# Facade spray painting robot

**Who needs it and why**
- Painting contractors who coat tower walls. Today painters hang on ropes or cradles, which is slow and dangerous.
- We want a rope-hung robot that sprays latex paint on outer walls, run by one operator.

**Work**
- Buildings up to 90 m from ground to roof slab. Painters finish the lowest 1.5 m and the parapet by hand.
- Sprays a strip at least 3.5 m wide without moving the roof equipment.
- 200 m² an hour on open wall.
- Carries 80 L (110 kg) of paint, and 2 kg at the gun mount.
- Holds the spray tip 200 to 350 mm from the wall.
- Aims 75° to each side and 35° up and down, for window reveals.
- Passes ledges up to 60 mm deep, going up and down.
- Ground to roof in 15 minutes.

**Size and mass**
- Parked machine: at most 3.2 m along the wall.
- Hanging machine with paint: at most 750 kg.
- Everything, roof equipment and ballast included, without paint: at most 3,200 kg.
- Roof parts carried up by hand: at most 2.6 m and 100 kg each. A site crane can place heavier units.

**Site interfaces**
- Parapet up to 1,200 mm high and 300 mm thick, with 5 m of clear flat roof behind it.
- 380 V three-phase, 16 A circuits at ground and roof; 9.8 kW installed in total.
- Ground cable ends in a five-pole 32 A IEC 60309 coupler.

**Environment**
- Outdoors, 5 to 40 °C, with sun, overspray and rain; IP54.
- Work in wind up to 5 m/s.

**Safety**
- No single failure of a rope, a hoist or the power may drop the machine.
- Emergency stops on the machine, on the roof and with the operator on the ground.

**Volume**
- 30 a year.

The designer's answer:

**What hangs, and from where**

I start with the rope load. At the 750 kg limit each of two working ropes carries 3.7 kN. A gun moving sideways shifts about 0.3 kN between them, and 90 m of rope or supply cable adds about 0.2 kN, so I design for 4.2 kN.

Climbing hoists on the machine would keep the roof rig light. But their rope tails would hang up to 90 m below, in the overspray and against fresh paint. I put drum winches on the roof instead and accept the heavier rig.

There are four ropes, each with its own drum. The two working ropes stand 1,710 mm apart, near the estimated centre of mass. Two safety ropes, 530 mm nearer the wall, are kept just taut by small torque motors. Every drum has an overspeed catch.

The rope is 8.3 mm and breaks at 54 kN, 13 times the working load. A 300 mm drum holds 108 m in seven layers of fourteen turns. Three turns stay on and about 5 m runs to the sheave, which leaves roughly 100 m of lift. A 90 m building needs 89 m.

On the full drum the load asks 4.2 kN × 0.2 m = 840 N m, and the 1.5 kW geared brake motor gives 1,540 N m. On the nearly bare drum, 52°/s still lifts at 8.4 m/min. The drums sit 3.3 m or more behind their sheaves, so the rope strays only about 1° to each side and needs no spooling gear.

**Holding 90 m of rope over a parapet**

Two outriggers pass 1,300 mm above the slab on a front and a rear trestle. The working ropes hang 1.41 m outside the front trestle. The worst case in hoisting is both winches stalled on bare drums: 2 × 15 kN × 1.41 m = 42 kN m. The 800 kg of counterweights, 3.9 m behind, hold 31 kN m. With the winches and steelwork I estimate 70 kN m in all, which also exceeds the 55 kN m of two slipping catches.

Each outrigger is a pair of 150 × 50 × 5 tubes. One stalled winch bends it to 21 kN m / 131 cm³ = 161 MPa, and about 175 MPa with corner radii and rope thrust counted, in S235. A slipping catch pulls 19.5 kN, which by the same sum makes 228 MPa against a yield of 235 MPa. Before release the tubes must become S355, or a sum that counts the rope's rise to its drum must show more room. Bolted flanges split the outriggers into three lengths, the longest under 2.4 m. The rig's heaviest weldment, the rear trestle, comes to about 87 kg. The winches go up by crane and are held by four M16 bolts each. The rig rolls on casters between strips and works on screw jacks.

**A wide strip from a short machine**

A single rail for 3.5 m of travel would be about 3.9 m long with its carriage and end pulleys, over the 3.2 m limit. So I use two stages. A beam slides ±1,000 mm on a fixed rail, and a belt anchored to that rail drives the carriage as far again along the beam. The gun gets 4.0 m between stops.

A 400 W servo through a 20:1 gearbox gives about 23 N m, or 720 N at the 32 mm pulley radius. The beam (about 34 kg) and the carriage (about 9 kg, which counts fourfold at double speed) feel like 70 kg. Accelerating them at 2 m/s² takes 140 N. At full stretch they shift the centre of mass by about 80 mm, well inside the ropes.

Both stages use one 6063 extrusion, 100 mm high. Its top is milled to seat two profile guides against a raised strip, so one set-up makes them parallel.

For the spray distance I move the whole rail toward the wall. A separate slide at the gun would put more mass at the end of the cantilever. The rail rides on two slides 2,360 mm apart, each with its own 200 W servo and 5 mm ball screw giving 720 N, so a far-out gun can't rack it. Travel is ±150 mm. The rail is fixed on the left slide and floats on the right. Aluminium on a steel frame grows 2,360 × 11 × 10⁻⁶ × 50 K = 1.3 mm more than the frame, and the tighter way has 2 mm.

The yaw and pitch drives are 100 W servos with 50:1 strain-wave gears. Two kilograms at the tip, 150 mm out, ask 3 N m of the gear's 7 N m.

**Staying on the wall**

Suction cups would lose hold on rough plaster and ledges. Two ducted 16-inch propellers press the machine on instead, at an estimated 35 N each. Two rollers meet the wall, carried by four springs that hold 330 N before they give and absorb 46 J over 40 mm. A 650 kg machine swinging at 0.3 m/s brings 29 J. Skids sloped at 45° lead the rollers over ledges. The duct grilles have 8 mm slots to keep fingers out.

**Frame, paint and wiring**

At 30 a year I avoid castings of my own. The body is sawn tube, 40 × 40 × 3 with 50 × 50 × 5 posts, and laser-cut plate, welded. Panels use 6.5 mm holes for M5 screws, because a weldment won't hold a row of holes closely.

The end frames and top arms are S355, since they take the fall arrest. A catch slips at 3,000 N m, which is 19.5 kN on a bare drum. Where the knee plates narrow to the arm's depth, that gives 19.5 kN × 0.62 m / 48 cm³, about 250 MPa, against a yield of 355 MPa.

Two rolled and welded 304 stainless tanks hold nearly 43 L each to the brim. Saddles, belt clamps and wrist brackets are 6061, machined or laser-cut. Motors, gears, guides, pump, gun, catches and sheaves are bought.

Paint hose, air and leads reach the carriage through a drag chain of 140 mm radius, then arch over the wrist with slack. The supply cable hangs from a cleat, so its plug carries only the last loop. Gasketed cabinets with filtered air inlets and fans hold the electronics.

**Building and servicing it**

The frame is welded and painted first. Tanks and pump go in, then cabinets, fans and panels, then the slides and the rail. The beam saddle is tightened on its guide blocks and run from end to end before the beam covers its screws. The belts are open-ended and clamped in toothed jaws, so one can be changed without stripping the rail. Cabinet doors lift off their hinges.

**Check against the brief**

- **Height:** met. The gun works from 1.3 m above ground to 0.24 m above the slab.
- **Climb:** met, 10.6 minutes at the slowest drum speed.
- **Strip width:** met, 3.9 m between the limit switches.
- **Output:** to be tested. At 0.5 m/s, that stroke takes 8 s, plus 3 s to step down 200 mm. That is 260 m²/h if one pass covers.
- **Payload:** met, 80 L in 85 L of tank, and 2 kg at the gun.
- **Tip distance:** met, 132 to 432 mm with the rollers on the wall.
- **Aim:** met, ±90° and ±45°. A frame lean of up to 4° still leaves 41° of pitch.
- **Ledges:** the skids' slope reaches 70 mm; sliding over them is to be tested.
- **Parked length:** met, 2.9 m with the beam centred and the chain loop included.
- **Mass:** about 650 kg hanging. The pieces of the whole add up to about 3,040 kg without paint, which leaves 160 kg. Both are to be weighed.
- **Hand-carried parts:** met, under 2.4 m and about 87 kg.
- **Roof:** met, 100 mm over the parapet and 4.3 m behind it.
- **Supply:** the IEC 60309 inlet is there, but the power isn't shown. 6.4 kW on the machine and 3.4 kW on the roof just make the 9.8 kW allowed, so every device's rated input must be listed and added up.
- **IP54 and 5 to 40 °C:** to be tested.
- **Wind:** missed on paper near the ground. At 5 m/s I expect 54 N of drag on about 3 m², and half the drag on 89 m of four ropes adds 27 N. That is 81 N against 70 N of thrust, so the fans must get stronger, within the 9.8 kW, before they are tested.
- **Fall:** the safety ropes and catches cover one failure on paper; a drop test must prove it. A slipping catch puts about 1.3 × 19.5 = 25 kN on a sheave's load pin. That is a quarter more than a 20 mm pin's rated 20 kN, so all four pins are 25 mm thick and rated 30 kN, with sheaves and outrigger sleeves bored to suit.
- **Stops:** met. Buttons on the machine, both winch boxes and the hand-held remote break one circuit, and so does a lost radio link.
- **One operator:** not shown. The remote works from the ground, but the push that rolls the 2.5 t roof rig between strips must be worked out.

Two more weak spots stay open. The safety ropes stop a fall but don't hold the machine level: it would pitch about 14° with one working rope gone and 27° with both, and come on to its wall rollers. The safety lugs must move nearer the working ropes, unless the buyer, whom I have yet to ask, accepts that tilt. And the fans push gently. With 10 m of rope out, 70 N moves the machine only about 110 mm, so near the roof it can't follow a deep recess, and the rail's travel makes up no more than 350 − 132 = 218 mm of its depth. Deeper ones need longer slides, so the buyer must say how deep they go.

design.py (build123d, millimetres) builds the pieces and their assembly, and ends with product, the parts list, where each made piece names the folder of its shop programs. Part 1 of 6:

FILE: design.py
"""Rope-hung facade spray painting robot with its four roof winches. X runs along the wall, Y toward it, Z up."""

import functools
import math

from build123d import *


SIDES = (-1, 1)
CENTRE = [(0, 0)]


def about(half, centre=0):
    return (centre - half, centre + half)


def grid(u, v, about=(0, 0)):
    """Four places, u and v to either side of a centre."""
    return [(about[0] + i * u, about[1] + j * v) for i in SIDES for j in SIDES]


def circle(d, count=4, first=45):
    """Places on a bolt circle."""
    turns = [math.radians(first + k * 360 / count) for k in range(count)]
    return [(d / 2 * math.cos(t), d / 2 * math.sin(t)) for t in turns]


def ears(width, about=(0, 0)):
    """The two screws of a bought device of that width."""
    return [(about[0] + s * (width / 2 + ear_reach), about[1]) for s in SIDES]


# Stock: sheet gauges, and tubes as width, height, wall
thin, light, medium, heavy, stout, thick, massive, bulky = 1.52, 3.04, 4.76, 6.35, 9.53, 12.7, 15.88, 19.05
tube, post, bar, strap, beam_h = 40, 50, 30, 20, 100
FRAME_TUBE, POST_TUBE, BEAM_TUBE = (tube, tube, 3), (post, post, 5), (post, beam_h, 4)
CAGE_TUBE, STRAP_TUBE, JAMB_TUBE, TIE_TUBE = (bar, bar, 2), (strap, strap, 2), (tube, 80, 3), (beam_h, post, 4)
PITCH = {3: 0.5, 4: 0.7, 5: 0.8, 6: 1, 8: 1.25, 10: 1.5, 12: 1.75, 14: 2, 16: 2}
CLEAR = {3: 3.4, 4: 4.5, 5: 5.5, 6: 6.6, 8: 9, 10: 11, 12: 13.5, 14: 15.5, 16: 17}
RIVET_NUT = {4: (6, 10), 5: (7, 12), 6: (9, 14)}  # hole and length; for walls of 3 mm and less
ear_reach, ear_t = 6, 3
lead_in, press = 0.5, 0.02

# Body frame
half_x, half_y, top_z, caster_h = 880, 420, 860, 200
under_z = caster_h + thick
sill_z = under_z + tube
floor_z = sill_z + light
post_x, post_y = half_x - post / 2, half_y - post / 2
inner_x, inner_y = half_x - post, half_y - post
end_x, long_y = half_x - tube / 2, half_y - tube / 2
low_z, high_z = under_z + tube / 2, top_z - tube / 2
panel_x, panel_y = inner_x - 2, half_y - 2
floor_cross_x, deck_cross_x = (-480, -110, 110, 480), (-520, -60, 60, 520)
deck_screw_x = (-790, -560, -330, 330, 560, 790)
back_screw_x = (-780, -390, 0, 390, 780)
panel_hole = 6.5  # play for M5 screws in rows that a weldment holds apart
jamb_x = 452
cage_x, cage_y, cage_bar_z, hood_z, bay_bar_z = 160, -530, 555, 760, 610
cage_low_z, cage_high_z = sill_z - bar / 2, top_z - bar / 2
hood_screws = [(s * 90, 0) for s in SIDES]
bumper_x, bumper_y, bumper_end, bumper_sleeve_d = 860, -690, -740, 18
bearer_end = 1240
drain_d, drain_z = 6, 8

# Casters
caster_x, caster_y, caster_trail, wheel_d, caster_t = 850, 400, 45, 150, 5
caster_bolts = grid(52.5, 40)
caster_turns = (75, 85, 260, 75)

# Portal and top frame
portal_y, portal_foot_z, height = -620, 680, 1800
arm_z = height - beam_h / 2
arm_end, knee_end, knee_r, knee_tail, knee_tip = 480, -205, 100, 220, 30
rung_z, brace_z = (700, high_z, 1290, 1440), 990
rung_l = -half_y - portal_y - post / 2
web_snipe = 12
rope_y, rope_d, lug_pin = (-110, 420), 8.3, 40
socket_h, bead_z, bead_d = 190, 2130, 28
socket_w, pin_shank, pin_thread, split_pin_at = 32, 32.5, 22, 16
inlet_z, inlet_screw_z, inlet_out = 1290, (-145, 85), 58
tower_z, tower_out, tower_screw_z = 1090, 55, (-60, -30)
stop_z, wind_x, radio_x, antenna_y, hanger_out, supply_d = 600, -585, 700, -440, 20, 16

# Fan ducts and fans
duct_x, duct_top, duct_facet, duct_y, duct_l = 1325, 815, 170, 50, 640
duct_bottom = under_z - thin
duct_screw_y = (-260, 0, 260)
duct_wall_x = half_x + thin
grille_pitch, grille_bar, grille_rim, grille_rib, grille_rib_pitch = 11, 3, 14, 5, 148  # slots of 8 keep fingers from the blades
grille_lip = 25
fan_x, fan_z, fan_arm_y, propeller_d, propeller_turn = 1100, 515, -145, 406, 20
fan_foot_screws, fan_motor_screws, propeller_screws = grid(24, 35), circle(44), circle(20, 2, 90)
fan_foot_w, fan_foot_h, fan_pad_room, fan_plate_d, fan_arm_gap = 68, 92, 6, 64, 34
fan_foot_x, fan_plate_y, side_post_y = half_x + stout, fan_arm_y - tube / 2 - stout, about(JAMB_TUBE[1] / 2, fan_arm_y)
fan_motor_l, propeller_hub = 46, 12

# Cabinets, from the middle of the front's lower edge
cabinet_x, cabinet_y, cabinet_w, cabinet_h, cabinet_d = 625, -532, 296, 496, 250
cabinet_z = floor_z + tube
cabinet_screws = grid(100, 85, (0, 125))
door_lip, door_play = 16, 2
gasket_t, door_gap, seal_w, seal_in = 4, 2.8, 9, 3  # closed-cell foam, squeezed by 30%
opening_w, opening_h = 256, 456
handle_x, handle_screw_z = 60, (-47, 47)
hinge_d, hinge_l, hinge_pin, hinge_flag, hinge_y, hinge_z = 10, 30, (5, 18), 5, 20, about(170)
hinge_x = cabinet_w / 2 + door_play + thin + hinge_flag / 2
latch_x, latch_z, latch_nose, latch_l, latch_reach, latch_screws = 108, about(150), 16, 14, 33, [(0, s * 20) for s in SIDES]
isolator_plate, isolator_boss, isolator_drop, isolator_screws = (48, 8), (20, 14), 24, [(s * 18, 0) for s in SIDES]
door_swing = 93.7
floor_holes, floor_hole_d = [(s * 133, 62) for s in SIDES], 17
chassis_w, chassis_h, chassis_z, spacer_l = 250, 410, 267, 15
chassis_y = cabinet_d - thin - spacer_l - medium
chassis_screws = grid(115, 195)
entry_z, entry_screw_x, entry_t = 34, (-116, 116), 10
entry_holes = [(21 * (k - 4.5), s * 12) for s in SIDES for k in range(10)]
vent_w, vent_d, vent_screws, vent_at = 120, 114, grid(52.5, 52.5), (0, 77)  # 120 mm fan
stud_l, cabinet_stud, door_stud = 14, (110, 125), (-90, 0)  # earth
roof_x0, roof_y, roof_lip = 300, -590, 50

# Devices as height, width, depth, and their places on the chassis plates
BREAKER, CONTACTOR, MONITOR = (85, 90, 75), (80, 45, 90), (80, 22, 90)
BUS_SUPPLY, LOGIC_SUPPLY, INVERTER = (180, 110, 150), (125, 36, 115), (140, 68, 150)
SERVO_DRIVE, FAN_DRIVE, COMPUTER, SAFETY_RELAY = (120, 28, 110), (120, 28, 70), (130, 50, 110), (100, 22, 110)
EARTH_BAR, FUSES, CHOPPER, SAFETY_RADIO = (20, 100, 45), (40, 170, 70), (40, 30, 90), (40, 110, 60)
POWER_LAYOUT = {BREAKER: [(-62, 115)], CONTACTOR: [(12, 115), (62, 115)], MONITOR: [(100, 115)], EARTH_BAR: [(0, 39)],
                BUS_SUPPLY: [(-54, -76)], LOGIC_SUPPLY: [(24, -70)], INVERTER: [(81, -70)]}
CONTROL_LAYOUT = {SERVO_DRIVE: [(-96 + 32 * k, 122) for k in range(5)], FAN_DRIVE: [(64, 122), (96, 122)], FUSES: [(0, 16)],
                  CHOPPER: [(105, 16)], COMPUTER: [(-85, -85)], SAFETY_RELAY: [(-42, -85)], SAFETY_RADIO: [(45, -168)]}
board_w, board_h, board_t, board_at, standoff_l = 120, 90, 1.6, (45, -85), 12
isolator_at = (POWER_LAYOUT[BREAKER][0][0], chassis_z + POWER_LAYOUT[BREAKER][0][1] - isolator_drop - cabinet_h / 2)  # on the door
board_holes = [(u * (board_w / 2 - 5), v * (board_h / 2 - 5)) for u in (-1, 0, 1) for v in SIDES]
board_plugs = {"24 V": (-40, 36), "CAN": (-18, 36), "stop": (18, 36), "hub": (-26, -35), "head": (26, -35)}

# Small devices as width, depth, height
STOP_BOX, RADIO, WIND_BASE, ANTENNA_BASE, TOWER_BASE = (64, 48, 50), (180, 90, 30), (30, 30, 20), (34, 34, 34), (36, 36, 8)
HANGER, HUB, LEVEL_SENSOR, WALL_SENSOR = (40, 60, 38), (150, 60, 30), (36, 36, 30), (24, 36, 36)
CAMERA, RANGEFINDER, PILOT_VALVE, HEAD_BOX = (30, 40, 30), (24, 40, 34), (44, 22, 36), (50, 32, 30)
LIMIT_SWITCH, TOP_SWITCH, ROOF_RADIO, BACKUP = (30, 16, 8), (36, 30, 40), (110, 80, 40), (160, 120, 110)
lens_hood = 25

# Paint and air
tank_x, tank_y, tank_d, tank_h, tank_mouth, lid_d = 280, -110, 340, 480, 180, 224
tank_screws, lid_screws, hatch_d = circle(tank_d + 36), circle(204), 250
outlet_d, outlet_bore, outlet_l, valve_drop, valve_tail = 26.4, 18, 34, 80, 56  # G1/2
filler_at, filler_d, return_at, return_d = (30, -52), 50, (-50, -40), 17
pump_y, pump_foot_z, pump_flange_t, motor_top = -465, 300, 12, 1215
pump_z = top_z + heavy
pump_plate_x, pump_plate_y = (175, 105), (-565, -long_y + tube / 2, -235)
pump_screws, pump_motor_screws = grid(50, 30), grid(50, 50)
housing_x, housing_y, housing_l, housing_top = 75, -400, 280, 1100
housing_screws = grid(housing_x + 11, 110)
port_d, port_y, port_z = 40, -33, 1030
filter_at, filter_screws = (92, -470), [(s * 16, s * 32) for s in SIDES]
dump_x, dump_z, dump_d = -46, 45, 30  # the dump valve's coil
prime_x, prime_y = 6, -44  # the hand valve for priming and flushing
compressor_at, compressor_screws = (-560, 230), grid(110, 55)
receiver_at, receiver_screws = (-130, 290), grid(110, 55)
hub_at, backup_at = (0, 185), (-345, 280)
deck_hole, pump_hole, mains_hole = (775, -220), (390, -300), (-200, -290)
deck_slot_x, deck_slot_y, deck_slot_w, deck_slot_l = 140, 185, 70, 380
deck_hole_d, cable_hole_d, fan_hole_y, fan_hole_z = 70, 24, -80, 435

# Profile guides HGR20 with blocks HGH20CA
guide_w, guide_h, guide_seat, guide_end, guide_pitch = 20, 17.5, 9, 20, 60
block_w, block_l, block_h = 44, 78, 30
block_screws = grid(18, 16)

# Thrust blocks carry the buffers and the belts' jack screws; strikers meet the buffers ahead of the guide blocks
thrust_l, thrust_w, thrust_h, thrust_z = 20, 44, 22, 12
thrust_screws = [(-thrust_l / 2, s * 14) for s in SIDES]
buffer_d, buffer_h = 20, 22
striker_l, striker_w, striker_h, striker_out, striker_screws = 70, 30, 20, 20, [(-24, 0), (-55, 0)]

# Approach slides, from the middle of the beam's top face
slide_x, slide_w, slide_h, slide_foot, slide_top_t, slide_foot_t = 1180, 70, 40, 54, 8, 5
slide_y0, slide_y1, slide_travel, slide_skim = -660, 686, 150, 1
slide_screws, bearer_z = grid(45, long_y), top_z - slide_h - thin - tube / 2
rail_y, slide_block_y, slide_guide_l = 310, 41, 500
GUIDE_PIN, BLOCK_PIN = (5, 12), (6, 16)  # dowels
screw_z, screw_lead = 50, 5
motor_block_l, motor_block_h, motor_block_screws, motor_block_pins = 110, 80, grid(24, 30, (0, 55)), [(0, 15), (0, 95)]
retainer_screws, bearing_nip, bearing_float = grid(18, 18), 0.1, 1
end_block_y, end_block_l, end_block_screws = 615, 20, [(s * 24, 10) for s in SIDES]
coupling_y, coupling_l, coupling_screw_y = 12, 40, (10, 30)
locknut_l, locknut_collar, locknut_flats, lock_screw_z = 16, 7, 19, 11.5
saddle_w, saddle_h, saddle_floor, saddle_skirt, saddle_y0, saddle_y1, saddle_x = 80, 58, 9, 24, -90, 110, 33
nut_l, nut_flange, nut_half, nut_screws = 32, 10, 20, circle(38)
slide_buffer_x, slide_buffer_z = 31, 14
cover_half, cover_lip_z, cover_gap, cover_screw_x, cover_screw_y = 24, 41, 2, 12, 62
wall_sensor_y = 660

# Each wall roller rides on two sprung rods under its slide. The four springs hold 330 N without giving, and take 46 J in their stroke
roller_bracket_w, roller_bracket_h, roller_stroke = 80, 76, 40
bracket_y = slide_y1 + roller_stroke
spring_wire, spring_d, spring_coils, spring_free, spring_l = 4, 31, 11, 114, 106
rod_d, rod_l, rod_thread, rod_bush, rod_washer, rod_guide_l, rod_guide_h = 20, 240, 22, (23, 20.15), (30, 10.5, 2.5), 25, 45
rod_places, rod_guide_screws = [(s * 20, 0) for s in SIDES], [(s * 45, rod_guide_l / 2) for s in SIDES]
rod_guide_y = (bracket_y - rod_l, bracket_y - spring_l - rod_guide_l)
roller_y, roller_z, roller_screws, roller_out = bracket_y + thick, -65, grid(28, 28), 78
skid_nose, skid_z, skid_run, skid_window = 38, 30, 60, 80  # from the roller's axle

# Telescopic rail: both stages share one profile, measured from the middle of its underside
rail_z = top_z + block_h + saddle_h
profile_h, profile_top, profile_foot, profile_web = 100, (50, 8), (66, 5), (22, 4)
guide_y, foot_y = 38, 58
datum_h, datum_y = 1.5, guide_y - guide_w / 2  # the guides' datum
rail_guide_l, beam_guide_l = 2400, 2280
head_lap, under_lap, head_out, head_w, pulley_out = 48, 28, 120, 100, 65
rail_half, beam_half = rail_guide_l / 2 + 50, beam_guide_l / 2 + 50
top_screws, under_screws, head_stop_x, jack_x = grid(12, guide_y, (-head_lap / 2, 0)), grid(7, 40, (-under_lap / 2, 0)), buffer_h - head_lap, pulley_out - 25
float_d, float_bore, float_flange, float_play, float_travel = 9, 6.4, (14, 2), 0.1, 3  # the rail's floating end
beam_travel, beam_at = 1000, 770
beam_z = rail_z + profile_h + block_h + thick
beam_block_x = rail_half - head_lap - beam_travel - striker_out - block_l / 2
beam_screws = [(x, s * foot_y) for x in (-185, -60, 60, 185) for s in SIDES]
block_screw_seat = 6  # the saddle's counterbores
pulley_teeth, belt_pitch, pulley_d, belt_t, belt_w, belt_z = 40, 5, 62.5, 1.5, 25, 40  # belt_t is the back of an HTD 5M belt, behind its teeth
belt_out = pulley_d / 2 + belt_t
idler_w, idler_rim, idler_bearing, idler_sleeve_d, idler_sleeve_bore = 30, 2, (12, 28, 8), 16, 12.2
clamp_l, clamp_y, clamp_h, jaw_seat, jaw_screws = 100, (68, 82), 50, 59, grid(30, 18)
clamp_screws = [(s * 18, sum(clamp_y) / 2) for s in SIDES]
jaw_t, jaw_channel, jaw_nip, root_r = 7, belt_w + 1, 0.25, 3.05
groove_count, groove_w, groove_depth = 19, 3.175, 2.2  # nine 5M teeth of each end of the belt
anchor_y, anchor_foot, anchor_screws = (-90, -76), 11, grid(18, 8, (0, -44))
gearbox_l, traverse_shaft, input_screw_z = 85, (16, 48), -72
stub_d, stub_flange, stub_screws, stub_bearing_screws, stub_screw_z = 12, (50, 8), circle(36), [(0, s * 24) for s in SIDES], 15
switch_lead, switch_y = 20, 57  # the belt clamp covers a switch this far ahead of the buffers
switch_x = beam_travel - switch_lead + (clamp_l + LIMIT_SWITCH[0]) / 2
carriage_block_x, carriage_half = 50, 95
carriage_z = beam_z + profile_h + block_h + thick
carriage_at = 2 * beam_at

# Drag chain
chain_y, chain_w, chain_h, chain_pitch, chain_r, chain_side = -130, 76, 45, 62.5, 140, 6
chain_fixed_x, chain_moving_x, chain_loop = 300, 160, (2135, 1025)
chain_screws = [(0, s * 22) for s in SIDES]
tray_x, tray_screws = (230, rail_half + head_out), [(x, -44) for x in (280, 540, 800, 1060)]
tray_h, tray_hole_d, tray_hole_z, tray_hole_pitch = 52, 26, 30, 72

# Servos as flange, length, pilot, bolt circle, screw, shaft, shaft length, flange thickness
SERVO_100, SERVO_200, SERVO_400 = (40, 115, 30, 46, 4, 8, 25, 5), (60, 125, 50, 70, 5, 14, 30, 7), (60, 145, 50, 70, 5, 14, 30, 7)
large_servo_screws, small_servo_screws = circle(SERVO_200[3]), circle(SERVO_100[3])

# Wrist, on strain-wave gears of size 14
yaw_y, pitch_z, gun_w, gun_h, tip_y = 125, 80, 40, 50, 150
gear_d, gear_flange_d, gear_flange_t, gear_out, gear_spigot, gear_pilot, adapter_l = 56, 73, 7, 21, 38, 12, 20
gear_circle = 65
gear_screws, output_screws = circle(gear_circle, first=0), circle(30)
shaft_flat, hub_screw_z, key_turn = 3.5, -15, 202.5  # the wave generator's set screw, and the way to it between the other screws
yaw_z = carriage_z - thick + gear_out
pitch_x = gun_w / 2 + thick + gear_out
cheek_screws = [(s * 18, thick / 2) for s in SIDES]
gun_screws, sensor_bar_screws = [(-30, 0), (35, 0)], [(s * 10, -20) for s in SIDES]
camera_at, rangefinder_at, valve_at, head_box_at = (-48, 25), (6, 25), (45, 0), (-45, 0)

# Roof rig, drawn just above the machine; it clears a parapet 1200 high and 300 thick
slab_z, rig_clear, rig_h, rig_post = 3800, 1300, 150, 100
RIG_TUBE, STAND_TUBE = (post, rig_h, 5), (rig_post, rig_post, 5)
outrigger_z, outrigger_y, splice_y, stand_y = slab_z + rig_clear + rig_h / 2, (-250, 5300), (2100, 3500), (1300, 5200)
foot_half, rig_caster_x = 1140, (post_x - 200, post_x + 200)
jack_lift, jack_spindle, jack_pad = 10, 40, 110  # the jacks lift the casters off the roof at work
jack_h = caster_h + jack_lift
foot_z = slab_z + jack_h + thick + rig_post / 2
stand_l = slab_z + rig_clear - 2 * massive - foot_z - rig_post / 2
flange_l, flange_w, flange_bolts = 260, 170, grid(105, 55)
WEIGHT, weight_x, weight_layers = (250, 300, 52), (-480, -160, 160, 480), 8
sheave_d, sheave_root, sheave_w, sheave_play, keeper_y, keeper_gap = 210, 184, 44, 0.3, -25, 2
sheave_y = [y + sheave_root / 2 + rope_d / 2 for y in rope_y]
load_pin_d, pin_sleeve_d, pin_sleeve_bore, pin_head, pin_tab_y = 25, 30, 25.5, (34, 30), 35  # a slipping catch puts 25 kN on a pin
top_limit_y, overtravel = -54, 230
fairlead_d, fairlead_l, fairlead_throat, fairlead_t, fairlead_screws = 44, 22, 16, 7, [(s * 33, 0) for s in SIDES]
WINCH_BOX, box_z, box_screws, rig_stud_z = (380, 210, 500), slab_z + 930, grid(30, 262), slab_z + 580
REMOTE, remote_y = (140, 90, 60), 130
RESISTOR, resistor_screws, resistor_lead_x, resistor_lead_z = (100, 100, 400), [(0, s * 212) for s in SIDES], 130, slab_z + 620  # in free air, across the stand from its winch box

# Winches, for the working rope and then the safety rope. Each drum is centred on its sheave, so the fleet angle is 0.7 and 1 degree either way
winch_y, winch_rise, winch_h = (4650, 3850), (330, 0), 290
winch_foot_w, winch_foot_l, winch_seat_hole, winch_bolts = 240, 120, 21, [(s * 98, 0) for s in SIDES]
eye_d, eye_hole, eye_rise = 64, 24, 22
winch_gap, winch_tie_y, guard_half, guard_facet, guard_screw_x = 152, 195, 245, 160, 90
guard_window = (-19, 136)  # its middle on the front facet, and its length
drum_d, drum_wall, drum_half, drum_flange_d, wound_d, drum_shaft, hub_d, hub_l = 300, 10, 60, 450, 403, 50, 90, 182  # the hub has 6 of room to each bearing
rope_hole_r, rope_stop_l = drum_d / 2 + 14, 14
key_w, key_h, key_top, key_floor = 14, 9, drum_shaft / 2 + 3.8, drum_shaft / 2 - 5.5  # parallel keys 14 x 9, DIN 6885
bearing_w, bearing_flange, bearing_bolts, bearing_screw_z = 54.6, (143, 16), grid(55.5, 55.5), 47  # UCF210
motor_hub_l, catch_hub_l, collar_l, torque_arm, torque_bush = 186, 126, 16, 250, 36
WINCH_MOTOR, TAKE_UP_MOTOR = (176, 380), (120, 240)  # the motor's diameter and length
release_l, release_drop, cord_z = 120, 40, slab_z + 1400  # each brake's release lever, and the end of its pull cord

# Ranges and gearing
lift_top = bead_z + bead_d / 2 - (outrigger_z - rig_h / 2 - heavy - overtravel)
lift_range, yaw_range, pitch_range, pump_stroke = (lift_top, lift_top + 100000), 90, 45, 40
traverse_ratio, wrist_ratio = 20, 50


# ---------------------------------------------------------------- features

WAY = {"X": Vector(1, 0, 0), "Y": Vector(0, 1, 0), "Z": Vector(0, 0, 1)}
TURN = {"+X": (0, 90, 0), "-X": (0, -90, 0), "+Y": (-90, 0, 0), "-Y": (90, 0, 0), "+Z": (0, 0, 0), "-Z": (180, 0, 0)}
CUT = Mode.SUBTRACT
drilled, spun = [], []


def piece(make):
    """Builds a piece once, and leaves on it its drilled, tapped and bored holes and its revolved profiles."""

    @functools.cache
    @functools.wraps(make)
    def build(*sizes):
        drilled.clear()
        spun.clear()
        part = make(*sizes)
        part.holes, part.profiles = list(drilled), list(spun)
        return part

    return build


def point(axis, along, u=0, v=0):
    """Across X lie y and z, across Y x and z, across Z x and y."""
    return {"X": (along, u, v), "Y": (u, along, v), "Z": (u, v, along)}[axis]


def across(axis, along):
    return {"X": Plane.YZ.offset(along), "Y": Plane.XZ.offset(-along), "Z": Plane.XY.offset(along)}[axis]


def block(x, y, z, mode=Mode.ADD):
    with Locations((sum(x) / 2, sum(y) / 2, sum(z) / 2)):
        Box(*(abs(b - a) for a, b in (x, y, z)), mode=mode)


def rod(d, axis, start, end, at=CENTRE, mode=Mode.ADD):
    with Locations(*[point(axis, (start + end) / 2, *p) for p in at]):
        Cylinder(d / 2, abs(end - start), rotation=TURN["+" + axis], mode=mode)


def drill(d, axis, start, end, at=CENTRE, **more):
    """Holes from the face at start to end."""
    rod(d, axis, start, end, at, CUT)
    drilled.extend(dict(d=d, start=point(axis, start, *p), end=point(axis, end, *p), **more) for p in at)


def tap(d, axis, start, end, at=CENTRE, blind=False):
    """Metric threads; a blind one has three pitches of core hole under it."""
    drill(d, axis, start, end, at, pitch=PITCH[d], blind=blind)
    if blind:
        rod(d - PITCH[d], axis, end, end + math.copysign(3 * PITCH[d], end - start), at, CUT)


def bore(d, axis, start, end, at=CENTRE):
    """A bored seat with a lead-in."""
    drill(d, axis, start, end, at, bore=True)
    with Locations(*[point(axis, start, *p) for p in at]):
        Cone(d / 2 + lead_in, d / 2, lead_in, rotation=TURN["+-"[end < start] + axis], align=(Align.CENTER, Align.CENTER, Align.MIN), mode=CUT)


def dowel_holes(d, axis, start, end, at):
    """Blind reamed holes, with 2 mm of drilled hole under them."""
    drill(d, axis, start, end, at, ream=True, blind=True)
    rod(d - 0.3, axis, end, end + math.copysign(2, end - start), at, CUT)


def countersink(size, axis, start, end, at):
    """Holes for ISO 10642 screws."""
    mouth = 2.24 * size
    drill(CLEAR[size], axis, start, end, at, countersink=mouth)
    with Locations(*[point(axis, start, *p) for p in at]):
        Cone(mouth / 2, 0, mouth / 2, rotation=TURN["+-"[end < start] + axis], align=(Align.CENTER, Align.CENTER, Align.MIN), mode=CUT)


def nut_holes(size, axis, start, end, at):
    """Countersunk holes for rivet nuts."""
    d = RIVET_NUT[size][0]
    drill(d, axis, start, end, at, countersink=d + 2 * lead_in)
    with Locations(*[point(axis, start, *p) for p in at]):
        Cone(d / 2 + lead_in, d / 2, lead_in, rotation=TURN["+-"[end < start] + axis], align=(Align.CENTER, Align.CENTER, Align.MIN), mode=CUT)


def slab(axis, start, end, corners, radius=0, mode=Mode.ADD):
    """An outline with rounded corners, extruded."""
    with BuildSketch(across(axis, start)) as outline:
        Polygon(*corners, align=None)
        if radius:
            fillet(outline.vertices(), radius)
    extrude(outline.sketch, amount=end - start, dir=WAY[axis], mode=mode)


def plate(axis, start, end, u, v, radius=0, mode=Mode.ADD):
    slab(axis, start, end, [(u[0], v[0]), (u[1], v[0]), (u[1], v[1]), (u[0], v[1])], radius, mode)


def slot(axis, start, end, length, width, at, turn=0, mode=CUT):
    with BuildSketch(across(axis, start)) as slots:
        with Locations(*at):
            SlotOverall(length, width, rotation=turn)
    extrude(slots.sketch, amount=end - start, dir=WAY[axis], mode=mode)


def box_tube(axis, start, end, section):
    w, h, wall = section
    plate(axis, start, end, about(w / 2), about(h / 2), 2 * wall)
    plate(axis, start, end, about(w / 2 - wall), about(h / 2 - wall), wall, CUT)


def mirrored(half):
    """A symmetric outline from its right half."""
    return [*half, *[(-u, v) for u, v in reversed(half)]]


def offset_line(line, by):
    """The line moved to its left."""
    points = [Vector(p) for p in line]
    lefts = [Vector(0, 0, 1).cross(b - a).normalized() for a, b in zip(points, points[1:])]
    moved = [p + (m + n) * (by / (1 + m.dot(n))) for p, m, n in zip(points, [lefts[0], *lefts], [*lefts, lefts[-1]])]
    return [(p.X, p.Y) for p in moved]


def bend_radius(t):
    return {thin: 2, light: 4, medium: 5, heavy: 7}[t]


def fold(axis, start, end, line, t):
    """Sheet folded along the axis. One face follows the line, and the metal lies to its left."""
    other, r = offset_line(line, t), bend_radius(t)
    with BuildSketch(across(axis, start)) as section:
        Polygon(*line, *reversed(other), align=None)
        for a, b, c, twin in zip(line, line[1:], line[2:], other[1:]):
            to_left = (Vector(b) - Vector(a)).cross(Vector(c) - Vector(b)).Z > 0
            for corner, outside in ((b, to_left), (twin, not to_left)):
                fillet(section.vertices().sort_by_distance(corner)[0], r + t * outside)
    extrude(section.sketch, amount=end - start, dir=WAY[axis])


def spin(profile, axis="Z", mode=Mode.ADD):
    """A profile of (radius, place along the axis), revolved."""
    plane = {"X": Plane.YX, "Y": Plane.XY, "Z": Plane.XZ}[axis]
    with BuildSketch(plane) as section:
        Polygon(*profile, align=None)
    revolve(section.sketch, Axis((0, 0, 0), WAY[axis]), mode=mode)
    spun.append(profile)


def bush(d, bore, start, end, edge=0.5):
    """The profile of a ring with chamfered outer edges."""
    return [(bore / 2, start), (d / 2 - edge, start), (d / 2, start + edge), (d / 2, end - edge), (d / 2 - edge, end), (bore / 2, end)]


def hexagon(flats, start, end, mode=Mode.ADD, axis="Z"):
    with BuildSketch(across(axis, start)) as outline:
        RegularPolygon(flats / 2, 6, major_radius=False)
    extrude(outline.sketch, amount=end - start, dir=WAY[axis], mode=mode)


def case(size, radius=3):
    """A bought device that stands on z = 0, with an ear for an M4 screw at each end."""
    w, d, h = size
    plate("Z", 0, h, about(w / 2), about(d / 2), radius)
    plate("Z", 0, ear_t, about(w / 2 + 2 * ear_reach - 1), about(min(d / 2 - radius, 12)), 2)
    drill(CLEAR[4], "Z", ear_t, 0, ears(w))


def row(length):
    """The screws of a profile guide."""
    count = int((length - 2 * guide_end) / guide_pitch) + 1
    return [(k - (count - 1) / 2) * guide_pitch for k in range(count)]


def shifted(places, *centres):
    return [(u + a, v + b) for a, b in centres for u, v in places]


def swapped(places):
    return [(v, u) for u, v in places]


# ---------------------------------------------------------------- body frame, welded


def tap_wall(size, axis, section, side, at):
    """Threads in one wall of a tube, or rivet nuts where it is thinner than the screw; section is its size along the axis and its wall."""
    (tap if section[1] >= size else nut_holes)(size, axis, side * section[0] / 2, side * (section[0] / 2 - section[1]), at)


FRAME_WALL, POST_WALL = FRAME_TUBE[1:], POST_TUBE[1:]
BACK_SCREWS = [(x, z) for x in back_screw_x for z in (low_z, high_z)]


@piece
def make_near_sill():
    with BuildPart() as p:
        box_tube("X", *about(inner_x), FRAME_TUBE)
    return p.part


@piece
def make_far_sill():
    with BuildPart() as p:
        box_tube("X", *about(inner_x), FRAME_TUBE)
        tap_wall(5, "Y", FRAME_WALL, 1, [(x, 0) for x in back_screw_x])
    return p.part


@piece
def make_near_rail():
    with BuildPart() as p:
        box_tube("X", *about(inner_x), FRAME_TUBE)
        tap_wall(5, "Z", FRAME_WALL, 1, [(x, 0) for x in deck_screw_x])
    return p.part


@piece
def make_far_rail():
    with BuildPart() as p:
        box_tube("X", *about(inner_x), FRAME_TUBE)
        tap_wall(5, "Z", FRAME_WALL, 1, [(x, 0) for x in deck_screw_x])
        tap_wall(5, "Y", FRAME_WALL, 1, [(x, 0) for x in back_screw_x])
    return p.part


@piece
def make_end_sill():
    """Holds the end panel from the side and the duct from below; a quarter turn makes it the left one."""
    with BuildPart() as p:
        box_tube("Y", *about(inner_y), FRAME_TUBE)
        tap_wall(5, "X", FRAME_WALL, 1, [(duct_y + y, 0) for y in duct_screw_y])
        tap_wall(5, "Z", FRAME_WALL, -1, [(0, duct_y + y) for y in duct_screw_y])
    return p.part


@piece
def make_end_rail():
    with BuildPart() as p:
        box_tube("Y", *about(inner_y), FRAME_TUBE)
        tap_wall(5, "X", FRAME_WALL, 1, [(duct_y + y, 0) for y in duct_screw_y])
    return p.part


@piece
def make_cross_member():
    with BuildPart() as p:
        box_tube("Y", *about(half_y - tube), FRAME_TUBE)
    return p.part


@piece
def make_corner_post():
    with BuildPart() as p:
        box_tube("Z", 0, top_z - light - under_z, POST_TUBE)
        drill(drain_d, "X", *about(post / 2), [(0, drain_z)])
    return p.part


@piece
def make_main_upright():
    with BuildPart() as p:
        box_tube("Z", 0, height - beam_h - under_z, POST_TUBE)
        drill(drain_d, "X", *about(post / 2), [(0, drain_z)])
        tap_wall(4, "Y", POST_WALL, -1, swapped(ears(STOP_BOX[0], (stop_z - under_z, 0))))
    return p.part


@piece
def make_outer_upright():
    with BuildPart() as p:
        box_tube("Z", 0, height - beam_h - portal_foot_z, POST_TUBE)
        drill(drain_d, "X", *about(post / 2), [(0, drain_z)])
    return p.part


@piece
def make_inlet_upright():
    """The left outer upright, which carries the mains inlet and the signal tower."""
    with BuildPart() as p:
        box_tube("Z", 0, height - beam_h - portal_foot_z, POST_TUBE)
        drill(drain_d, "X", *about(post / 2), [(0, drain_z)])
        tap_wall(5, "X", POST_WALL, -1, [(0, inlet_z + z - portal_foot_z) for z in inlet_screw_z])
        tap_wall(5, "X", POST_WALL, 1, [(0, tower_z + z - portal_foot_z) for z in tower_screw_z])
    return p.part


@piece
def make_rung():
    with BuildPart() as p:
        box_tube("Y", *about(rung_l / 2), FRAME_TUBE)
    return p.part


@piece
def make_brace():
    """Lies at 45 degrees between the two uprights."""
    reach = rung_l / 2 * math.sqrt(2)
    with BuildPart() as p:
        box_tube("Y", *about(reach + tube), FRAME_TUBE)
        slab("X", *about(tube), [(-reach - tube, -tube), (reach - tube, -tube), (reach + tube, tube), (-reach + tube, tube)], mode=Mode.INTERSECT)
    return p.part


@piece
def make_knee_plate():
    """Welded on each side of an arm, and astride a post's head. Its tail runs out along the arm, so that
    the 19.5 kN at which a safety rope's catch slips on the bare drum stress the arm to 255 MPa, of the 355 that it bears."""
    near, seat, taper = portal_y + post / 2 + 5, height - beam_h, rope_y[0] + post
    with BuildPart() as p:
        slab("X", *about(heavy / 2), [(near, height), (near, seat - 5), (near - post, seat - 5), (near - post, seat - 60), (-half_y + 5, seat - 180), (-inner_y - 5, seat - 180),
                                      (knee_end, seat), (taper, seat), (knee_tail, arm_z - knee_tip / 2), (knee_tail, arm_z + knee_tip / 2), (taper, height)])
        for chosen, r in ((slice(1, None), 4), (slice(1), knee_r)):
            fillet(p.edges().filter_by(Axis.X).sort_by_distance((0, knee_end, seat))[chosen], r)
    return p.part


@piece
def make_portal_web():
    """Between the two lower rungs, where it hands the outer upright's thrust to the main one."""
    w, h = rung_l / 2, (rung_z[1] - rung_z[0] - tube) / 2
    with BuildPart() as p:
        slab("X", *about(heavy / 2), mirrored([(w - web_snipe, -h), (w, web_snipe - h), (w, h - web_snipe), (w - web_snipe, h)]))
    return p.part


@piece
def make_gusset():
    with BuildPart() as p:
        slab("X", *about(heavy / 2), [(0, 12), (12, 0), (110, 0), (110, 45), (10, 270), (0, 270)])
    return p.part


@piece
def make_side_plate():
    """Takes the portal's moment into the body."""
    with BuildPart() as p:
        plate("X", *about(medium / 2), (-inner_y, side_post_y[0]), (sill_z, top_z - tube))
    return p.part


@piece
def make_side_post():
    """Closes the side plate's edge and carries the fan, whose mount then rings at 160 Hz, a quarter over its top speed."""
    with BuildPart() as p:
        box_tube("Z", 0, top_z - tube - sill_z, JAMB_TUBE)
        drill(drain_d, "X", *about(tube / 2), [(0, drain_z)])
    return p.part


def fan_foot_outline():
    plate("X", 0, stout, about(fan_foot_w / 2), about(fan_foot_h / 2), 6)


@piece
def make_fan_pad():
    with BuildPart() as p:
        fan_foot_outline()
        tap(6, "X", stout, 0, fan_foot_screws)
    return p.part


@piece
def make_caster_plate():
    with BuildPart() as p:
        plate("Z", 0, thick, about(72), about(58), 10)
        tap(10, "Z", 0, thick, caster_bolts)
    return p.part


@piece
def make_slide_bearer():
    """All four are drilled from one jig, after welding."""
    with BuildPart() as p:
        box_tube("X", half_x - slide_x, bearer_end - slide_x, FRAME_TUBE)
        tap_wall(6, "Z", FRAME_WALL, 1, sorted({(x, 0) for x, _ in slide_screws}))
    return p.part


@piece
def make_slide_shim():
    """Drawn at its nominal gauge; the gauge is picked to level the slides."""
    with BuildPart() as p:
        plate("Z", 0, thin, about(slide_foot), about(tube / 2 - FRAME_TUBE[2]), 3)
        rod(CLEAR[6], "Z", 0, thin, sorted({(x, 0) for x, _ in slide_screws}), CUT)
    return p.part


@piece
def make_bumper_arm():
    with BuildPart() as p:
        box_tube("Y", bumper_end - bumper_y, -half_y - bumper_y, FRAME_TUBE)
        drill(bumper_sleeve_d, "Z", tube / 2, -tube / 2)
    return p.part


@piece
def make_bumper_sleeve():
    """Keeps the roller's stud from crushing the arm."""
    with BuildPart() as p:
        spin(bush(bumper_sleeve_d - 0.1, CLEAR[10], *about(tube / 2)))
    return p.part


def cap(section):
    w, h, wall = section
    with BuildPart() as p:
        plate("Z", 0, light, about(w / 2 - 1), about(h / 2 - 1), 2 * wall - 1)
    return p.part


@piece
def make_post_cap():
    return cap(POST_TUBE)


@piece
def make_tube_cap():
    return cap(FRAME_TUBE)


@piece
def make_arm_cap():
    return cap(BEAM_TUBE)


@piece
def make_jamb():
    with BuildPart() as p:
        box_tube("Z", 0, top_z - under_z, JAMB_TUBE)
    return p.part


@piece
def make_cage_post():
    with BuildPart() as p:
        box_tube("Z", 0, cage_high_z - cage_low_z + bar, CAGE_TUBE)
    return p.part


@piece
def make_cage_bar():
    with BuildPart() as p:
        box_tube("X", *about(cage_x - bar / 2), CAGE_TUBE)
    return p.part


@piece
def make_hood_bar():
    with BuildPart() as p:
        box_tube("X", *about(cage_x - bar / 2), CAGE_TUBE)
        tap_wall(4, "Z", CAGE_TUBE[1:], 1, hood_screws)
    return p.part


@piece
def make_cage_stub():
    with BuildPart() as p:
        box_tube("Y", 0, -half_y - cage_y - bar / 2, CAGE_TUBE)
    return p.part


@piece
def make_bay_bar():
    """Guards a tank, from the pump cage to the jamb."""
    with BuildPart() as p:
        box_tube("X", *about((jamb_x - tube / 2 - cage_x - bar / 2) / 2), STRAP_TUBE)
    return p.part


@piece
def make_cabinet_bearer():
    with BuildPart() as p:
        box_tube("Y", 15, cabinet_d - 10, FRAME_TUBE)
        tap_wall(6, "Z", FRAME_WALL, 1, sorted({(0, y) for _, y in cabinet_screws}))
    return p.part


TANKS = [(s * tank_x, tank_y) for s in SIDES]
AIR_SCREWS = shifted(compressor_screws, compressor_at) + shifted(receiver_screws, receiver_at)
FLOOR_SCREWS = shifted(tank_screws, *TANKS) + shifted(filter_screws, filter_at) + AIR_SCREWS
BAY_SCREWS = ears(HUB[0], hub_at) + shifted(swapped(ears(BACKUP[0])), backup_at)


@piece
def make_floor():
    tongue = cage_x - bar / 2 - 5
    with BuildPart() as p:
        slab("Z", 0, light, mirrored([(tongue, cage_y - 5), (tongue, -panel_y), (panel_x, -panel_y), (panel_x, panel_y)]), 4)
        # Outlets, pump inlet and drains
        rod(200, "Z", 0, light, TANKS, CUT)
        rod(70, "Z", 0, light, [(0, pump_y)], CUT)
        for at in ((280, 250), (630, 200)):
            plate("Z", 0, light, about(100, at[0]), about(110, at[1]), 30, CUT)
        nut_holes(6, "Z", light, 0, FLOOR_SCREWS)
        nut_holes(4, "Z", light, 0, BAY_SCREWS)
    return p.part


@piece
def make_pump_plate():
    with BuildPart() as p:
        (wide, narrow), (near, step, far) = pump_plate_x, pump_plate_y
        slab("Z", 0, heavy, mirrored([(wide, near), (wide, step), (narrow, step), (narrow, far)]), 8)
        rod(90, "Z", 0, heavy, [(0, pump_y)], CUT)
        rod(CLEAR[8], "Z", 0, heavy, shifted(pump_screws, (0, pump_y)), CUT)
        tap(5, "Z", heavy, 0, shifted(housing_screws, (0, housing_y)))
    return p.part


# ---------------------------------------------------------------- top frame, welded

BEAM_TOP, BEAM_SIDE = (beam_h, BEAM_TUBE[2]), (post, BEAM_TUBE[2])


def top_arm():
    box_tube("Y", portal_y - post / 2, arm_end, BEAM_TUBE)


@piece
def make_left_arm():
    with BuildPart() as p:
        top_arm()
    return p.part


@piece
def make_right_arm():
    with BuildPart() as p:
        top_arm()
        tap_wall(4, "Z", BEAM_TOP, 1, swapped(ears(ANTENNA_BASE[0], (antenna_y, 0))))
    return p.part


@piece
def make_portal_beam():
    with BuildPart() as p:
        box_tube("X", *about(inner_x), BEAM_TUBE)
        tap_wall(4, "Z", BEAM_TOP, 1, ears(WIND_BASE[0], (wind_x, 0)))
        tap_wall(4, "Y", BEAM_SIDE, -1, ears(HANGER[0]))
    return p.part


@piece
def make_rope_beam():
    with BuildPart() as p:
        box_tube("X", *about(inner_x - heavy), BEAM_TUBE)
        tap_wall(4, "Z", BEAM_TOP, 1, ears(RADIO[0], (radio_x, 0)))
    return p.part


@piece
def make_rope_lug():
    with BuildPart() as p:
        with BuildSketch(across("X", -thick / 2)):
            Polygon((-50, 0), (50, 0), (50, 8), (20, lug_pin + 15), (-20, lug_pin + 15), (-50, 8), align=None)
            with Locations((0, lug_pin)):
                Circle(25)
        extrude(amount=thick)
        drill(CLEAR[16], "X", *about(thick / 2), [(0, lug_pin)])
    return p.part


@piece
def make_rope_socket():
    """Open wedge socket with its rope clip, about the pin."""
    with BuildPart() as p:
        slab("X", *about(socket_w / 2), [(-22, -22), (22, -22), (22, 50), (12, 125), (-12, 125), (-22, 50)], 10)
        block(about(7), about(30), (-30, 32), CUT)
        drill(CLEAR[16], "X", *about(socket_w / 2))
        rod(16, "Z", 125, socket_h)
        block(about(10), about(16), (socket_h - 30, socket_h - 14))
    return p.part


@piece
def make_socket_bolt():
    """Lug and socket ride on its plain shank; the nut tightens a washer on its shoulder and leaves the fork free."""
    tip = -pin_shank - pin_thread
    with BuildPart() as p:
        hexagon(24, 0, 10)
        rod(16, "Z", -pin_shank, 0)
        rod(12, "Z", tip, -pin_shank)
        drill(3.4, "Y", *about(6), [(0, -pin_shank - split_pin_at)])
    p.part.studs = [(12, -pin_shank, tip)]
    return p.part


@piece
def make_split_pin():
    """As set, with its legs spread."""
    with BuildPart() as p:
        rod(3.2, "Z", -7.6, 8)
        rod(6, "Y", *about(1.4), [(0, 9.2)])
        block(about(7), about(1.4), (-7.6, -6.1))
    return p.part


@piece
def make_rope_bead():
    """Clamped on the left working rope, where it lifts the top switch's weight."""
    with BuildPart() as p:
        spin(bush(bead_d, rope_d, *about(bead_d / 2), 6))
    return p.part


# ---------------------------------------------------------------- panels, ducts and fans


@piece
def make_deck():
    (wide, narrow), (_, step, notch_y) = [[size + 2 for size in sizes] for sizes in (pump_plate_x, pump_plate_y)]
    with BuildPart() as p:
        slab("Z", 0, thin, mirrored([(narrow, notch_y), (narrow, step), (wide, step), (wide, -panel_y), (panel_x, -panel_y), (panel_x, panel_y)]), 4)
        rod(panel_hole, "Z", 0, thin, [(x, s * long_y) for x in deck_screw_x for s in SIDES], CUT)
        # Filling hatches and cable ways
        rod(hatch_d, "Z", 0, thin, TANKS, CUT)
        rod(deck_hole_d, "Z", 0, thin, [(s * deck_hole[0], deck_hole[1]) for s in SIDES], CUT)
        rod(cable_hole_d, "Z", 0, thin, [pump_hole, mains_hole], CUT)
        plate("Z", 0, thin, about(deck_slot_w / 2, deck_slot_x), about(deck_slot_l / 2, deck_slot_y), 12, CUT)
    return p.part


@piece
def make_slot_trim():
    """Lines the slot in which the rail's cables travel."""
    with BuildPart() as p:
        for grow, z, mode in ((1, (-2, 0), Mode.ADD), (0, (0, thin), Mode.ADD), (4, (thin, thin + 2), Mode.ADD), (-2.5, (-2, thin + 2), CUT)):
            plate("Z", *z, about(deck_slot_w / 2 + grow), about(deck_slot_l / 2 + grow), 12 + grow, mode)
    return p.part


@piece
def make_back_panel():
    """On the wall side, against overspray."""
    with BuildPart() as p:
        plate("Y", 0, thin, about(panel_x), (under_z + 2, top_z - 2), 4)
        rod(panel_hole, "Y", 0, thin, BACK_SCREWS, CUT)
        slot("Y", 0, thin, 120, 8, [(compressor_at[0] + s * 75, 320 + 24 * k) for s in SIDES for k in range(6)])
    return p.part


@piece
def make_end_panel():
    """Closes the duct's inner side against fingers; its window clears only the fan's pad and that pad's weld."""
    y0, y1 = about(duct_l / 2, duct_y)
    with BuildPart() as p:
        plate("X", *about(thin / 2), (y0, y1 - 2), (under_z + 2, top_z - 2), 4)
        plate("X", *about(thin / 2), about(fan_foot_w / 2 + fan_pad_room, fan_arm_y), about(fan_foot_h / 2 + fan_pad_room, fan_z), 4, CUT)
        rod(panel_hole, "X", *about(thin), [(duct_y + y, z) for y in duct_screw_y for z in (low_z, high_z)], CUT)
        rod(cable_hole_d, "X", *about(thin), [(fan_hole_y, fan_hole_z)], CUT)
    return p.part


# The duct's outer face, from under the end sill round to the end rail
DUCT_LINE = [(half_x - tube, duct_bottom), (duct_x - duct_facet, duct_bottom), (duct_x, duct_bottom + duct_facet), (duct_x, duct_top - duct_facet),
             (duct_x - duct_facet, duct_top), (duct_wall_x + thin, duct_top), (duct_wall_x + thin, top_z - 2)]


@piece
def make_fan_duct():
    with BuildPart() as p:
        fold("Y", *about(duct_l / 2), DUCT_LINE, thin)
        for s in SIDES:  # room for the caster plate
            block((0, caster_x + 76), (s * (caster_y - 62 - duct_y), s * duct_l), (0, sill_z), CUT)
        rod(panel_hole, "Z", duct_bottom, under_z, [(end_x, y) for y in duct_screw_y], CUT)
        rod(panel_hole, "X", duct_wall_x, duct_wall_x + thin, [(y, high_z) for y in duct_screw_y], CUT)
    return p.part


@piece
def make_fan_grille():
    """Welded into each mouth of a duct. Its edge along the end panel is folded in, so that a hand cannot push it into the propeller."""
    inside, root = offset_line(DUCT_LINE, thin)[1:5], duct_wall_x + 2
    rim = [(root, inside[0][1]), *inside, (root, inside[-1][1])]
    with BuildPart() as p:
        with BuildSketch(across("Y", light / 2)):
            Polygon(*rim, align=None)
            fillet(vertices(), bend_radius(thin) + 1)
            with BuildSketch(mode=CUT):
                Polygon(*offset_line([rim[-1], *rim, rim[0]], grille_rim)[1:-1], align=None)
                with Locations((fan_x, (duct_bottom + duct_top) / 2)), GridLocations(0, grille_pitch, 1, 52):
                    Rectangle(duct_l, grille_bar, mode=CUT)
                with Locations((fan_x, fan_z)), GridLocations(grille_rib_pitch, 0, 2, 1):
                    Rectangle(grille_rib, duct_l, mode=CUT)
        extrude(amount=light)
        block((0, root + light + bend_radius(light)), about(light), (duct_bottom, duct_top), CUT)
        fold("Z", rim[0][1], rim[-1][1], [(root, grille_lip - light / 2), (root, -light / 2), (root + grille_rim, -light / 2)], light)
    return p.part


@piece
def make_duct_trim():
    """Rubber edging round each mouth."""
    line = [(caster_x + 80, duct_bottom), *DUCT_LINE[1:5], (duct_wall_x + 10, duct_top)]
    with BuildPart() as p:
        slab("Y", *about(8), [*line, *reversed(offset_line(line, -4))])
    return p.part


@piece
def make_fan_arm():
    with BuildPart() as p:
        box_tube("X", 0, fan_x - fan_arm_gap - fan_foot_x - stout, FRAME_TUBE)
    return p.part


@piece
def make_fan_foot():
    with BuildPart() as p:
        fan_foot_outline()
        drill(CLEAR[6], "X", stout, 0, fan_foot_screws)
    return p.part

@piece
def make_fan_plate():
    with BuildPart() as p:
        with BuildSketch(across("Y", stout)):
            Circle(fan_plate_d / 2)
            Polygon((0, -fan_plate_d / 2), (0, fan_plate_d / 2), (-100, tube / 2 - 8), (-100, 8 - tube / 2), align=None)
        extrude(amount=stout)
        drill(CLEAR[4], "Y", 0, stout, fan_motor_screws)
        rod(14, "Y", 0, stout, mode=CUT)
    return p.part


@piece
def make_fan_motor():
    """Base, bearing tube and wound stator of an outrunner."""
    with BuildPart() as p:
        spin([(4.1, 0), (30, 0), (30, 8), (12, 8), (12, 12), (26, 12), (26, 36), (4.1, 36)])
        tap(4, "Z", 0, 8, fan_motor_screws)
    return p.part


@piece
def make_fan_rotor():
    with BuildPart() as p:
        spin([(0, 1), (4, 1), (4, 36.2), (26.5, 36.2), (26.5, 10), (31, 10), (31, 41), (24, fan_motor_l), (4, fan_motor_l), (4, fan_motor_l + 6), (0, fan_motor_l + 6)])
        tap(4, "Z", fan_motor_l, fan_motor_l - 9.8, propeller_screws)
    return p.part


@piece
def make_propeller(hand):
    """Rows are radius, chord, thickness and blade angle."""
    rows = [(12, 18, 7, 5), (45, 30, 6, 26), (90, 38, 4.5, 16), (150, 29, 3, 10), (propeller_d / 2, 10, 1.5, 7)]
    with BuildPart() as p:
        rod(34, "Z", 0, propeller_hub)
        for s in SIDES:
            for r, chord, t, angle in rows:
                with BuildSketch(Plane.YZ.offset(s * r)):
                    with Locations((0, propeller_hub / 2)):
                        Ellipse(chord / 2, t / 2, rotation=s * hand * angle)
            loft()
        drill(8.1, "Z", 0, propeller_hub)
        drill(CLEAR[4], "Z", 0, propeller_hub, propeller_screws)
    return p.part


# ---------------------------------------------------------------- casters, rollers and fittings


@piece
def make_caster_top():
    with BuildPart() as p:
        plate("Z", -caster_t, 0, about(67), about(54), 10)
        rod(70, "Z", -14, -caster_t)
        drill(CLEAR[10], "Z", 0, -caster_t, caster_bolts)
    return p.part


@piece
def make_caster_fork():
    axle = wheel_d / 2 - caster_h
    with BuildPart() as p:
        rod(70, "Z", -26, -14.1)
        slab("Y", *about(27), [(-30, -20), (34, -20), (caster_trail + 18, axle - 16), (caster_trail - 18, axle - 16)], 5)
        block(about(100), about(23), (-caster_h, -26), CUT)
        rod(12, "Y", *about(33), [(caster_trail, axle)])
        plate("Z", -26, -22, (20, 115), about(18), 6)  # the brake's pedal
    return p.part


def wheel(d, width, bore, axis):
    r, w = d / 2, width / 2
    half = [(bore / 2, w + 2.5), (bore, w + 2.5), (bore + 2, w / 2), (r * 0.7, w / 2), (r * 0.74, w), (r - 6, w), (r - 1.5, w - 5), (r, w - 11)]
    spin([*half, *[(u, -v) for u, v in reversed(half)]], axis)


@piece
def make_caster_wheel():
    with BuildPart() as p:
        wheel(wheel_d, 40, 12.2, "Y")
    return p.part


@piece
def make_bumper_stud():
    with BuildPart() as p:
        spin([(0, -55), (5, -55), (5, 0), (12, 0), (12, 24), (6, 24), (6, 76), (11, 76), (11, 81), (0, 81)])
    p.part.studs = [(10, -55, -38)]
    return p.part


@piece
def make_bumper_roller():
    with BuildPart() as p:
        wheel(90, 46, 12.2, "Z")
    return p.part


@piece
def make_grommet(d, t):
    """For a hole of that diameter in sheet of that thickness."""
    r = d / 2
    with BuildPart() as p:
        spin([(r - 2.5, -2), (r + 1, -2), (r + 1, 0), (r, 0), (r, t), (r + 4, t), (r + 3, t + 2), (r - 2.5, t + 2)])
    return p.part


@piece
def make_bumper_plug():
    with BuildPart() as p:
        plate("Z", 0, 16, about(tube / 2), about(tube / 2), 6)
        plate("Z", -20, 0, *[about(tube / 2 - FRAME_TUBE[2] + 0.4)] * 2, FRAME_TUBE[2])
    return p.part


inlet_top, ring_h = 70, 50


@piece
def make_mains_inlet():
    """IEC 60309 wall inlet, 32 A, five poles; its foot lies on x = 0."""
    with BuildPart() as p:
        plate("X", -5, 0, about(24), (inlet_screw_z[0] - 12, inlet_screw_z[1] + 12), 6)
        block((-inlet_out, -5), about(22), about(52))
        rod(76, "Z", -60, inlet_top, [(-inlet_out, 0)])
        rod(50, "Z", -130, -60, [(-inlet_out, 0)])
        drill(CLEAR[5], "X", -5, 0, [(0, z) for z in inlet_screw_z])
        rod(60, "Z", 30, inlet_top, [(-inlet_out, 0)], CUT)
    return p.part


@piece
def make_mains_ring():
    with BuildPart() as p:
        spin([(0, -40), (30, -40), (30, 0), (40, 0), (44, 6), (44, ring_h), (0, ring_h)])
    return p.part


@piece
def make_mains_coupler():
    with BuildPart() as p:
        spin([(0, 0), (42, 0), (50, 30), (50, 130), (36, 175), (20, 185), (20, 205), (0, 205)])
    return p.part


@piece
def make_tower_bracket():
    with BuildPart() as p:
        fold("Y", *about(25), [(tower_out + 36, 0), (0, 0), (0, tower_screw_z[0] - 14)], medium)
        rod(CLEAR[5], "X", 0, medium, [(0, z) for z in tower_screw_z], CUT)
        tap(4, "Z", 0, -medium, ears(TOWER_BASE[0], (tower_out, 0)))
        rod(12, "Z", 0, -medium, [(tower_out, 0)], CUT)
    return p.part


@piece
def make_tower_base():
    with BuildPart() as p:
        case(TOWER_BASE)
        spin([(0, 0), (11, 0), (11, 130), (20, 150), (20, 210), (0, 210)])
    return p.part


@piece
def make_tower_lamps():
    with BuildPart() as p:
        spin([(0, 210), (20, 210), (20, 432), (14, 440), (0, 440)])
        for z in (284, 358):
            spin(bush(44, 37, z - 2, z + 2), mode=CUT)
    return p.part


@piece
def make_device(size):
    with BuildPart() as p:
        case(size)
    return p.part


@piece
def make_optical_device(size):
    """Its lens looks at the wall through a hood, which a stream of air keeps free of overspray."""
    lens, axis = size[1] / 2 + 8, [(0, size[2] / 2 + 2)]
    with BuildPart() as p:
        case(size)
        rod(size[0] - 4, "Y", 0, lens + lens_hood, axis)
        rod(size[0] - 8, "Y", lens, lens + lens_hood, axis, CUT)
        rod(7, "Z", size[2] / 2, size[2] + 4, [(0, size[1] / 2 + 4)])
    return p.part


@piece
def make_stop_button():
    with BuildPart() as p:
        spin([(0, 0), (11, 0), (11, 10), (20, 12), (20, 20), (12, 25), (0, 25)])
    return p.part


@piece
def make_cable_hanger():
    with BuildPart() as p:
        case(HANGER)
        drill(supply_d, "Y", *about(HANGER[1] / 2), [(0, hanger_out)])
    return p.part


@piece
def make_antenna():
    with BuildPart() as p:
        case(ANTENNA_BASE, 8)
        rod(7, "Z", 0, 130)
    return p.part


@piece
def make_anemometer():
    with BuildPart() as p:
        case(WIND_BASE)
        rod(14, "Z", 0, 58)
    return p.part


@piece
def make_wind_cups():
    with BuildPart() as p:
        rod(20, "Z", 58.1, 76)
        with Locations((0, 0, 68)), PolarLocations(28, 3, 20):
            Box(44, 4, 4)
        with Locations((0, 0, 68)), PolarLocations(60, 3, 20):
            Cone(17, 5, 20, rotation=TURN["+Y"])
    return p.part


# ---------------------------------------------------------------- cabinets


@piece
def make_cabinet_shell():
    w = cabinet_w / 2
    with BuildPart() as p:
        fold("Z", light, cabinet_h - thin, [(w, light), (w, cabinet_d), (-w, cabinet_d), (-w, light)], thin)
        plate("Y", cabinet_d - thin, cabinet_d, about(103), about(21, entry_z), 4, CUT)
        rod(CLEAR[5], "Y", cabinet_d - thin, cabinet_d, [(x, entry_z) for x in entry_screw_x], CUT)
    return p.part


def vent(start, end):
    rod(vent_d, "Z", start, end, [vent_at], CUT)
    rod(CLEAR[4], "Z", start, end, shifted(vent_screws, vent_at), CUT)


@piece
def make_vent_unit(h):
    """Frame with a louvred face."""
    with BuildPart() as p:
        plate("Z", 0, h, about(vent_w / 2), about(vent_w / 2), 3)
        rod(vent_d, "Z", 0, h - 2, mode=CUT)
        for y in range(-45, 46, 9):
            slot("Z", 0, h, 2 * round(math.sqrt((vent_d / 2 - 2) ** 2 - y ** 2)), 7, [(0, y)])
        tap(4, "Z", 0, 12, vent_screws)
    return p.part
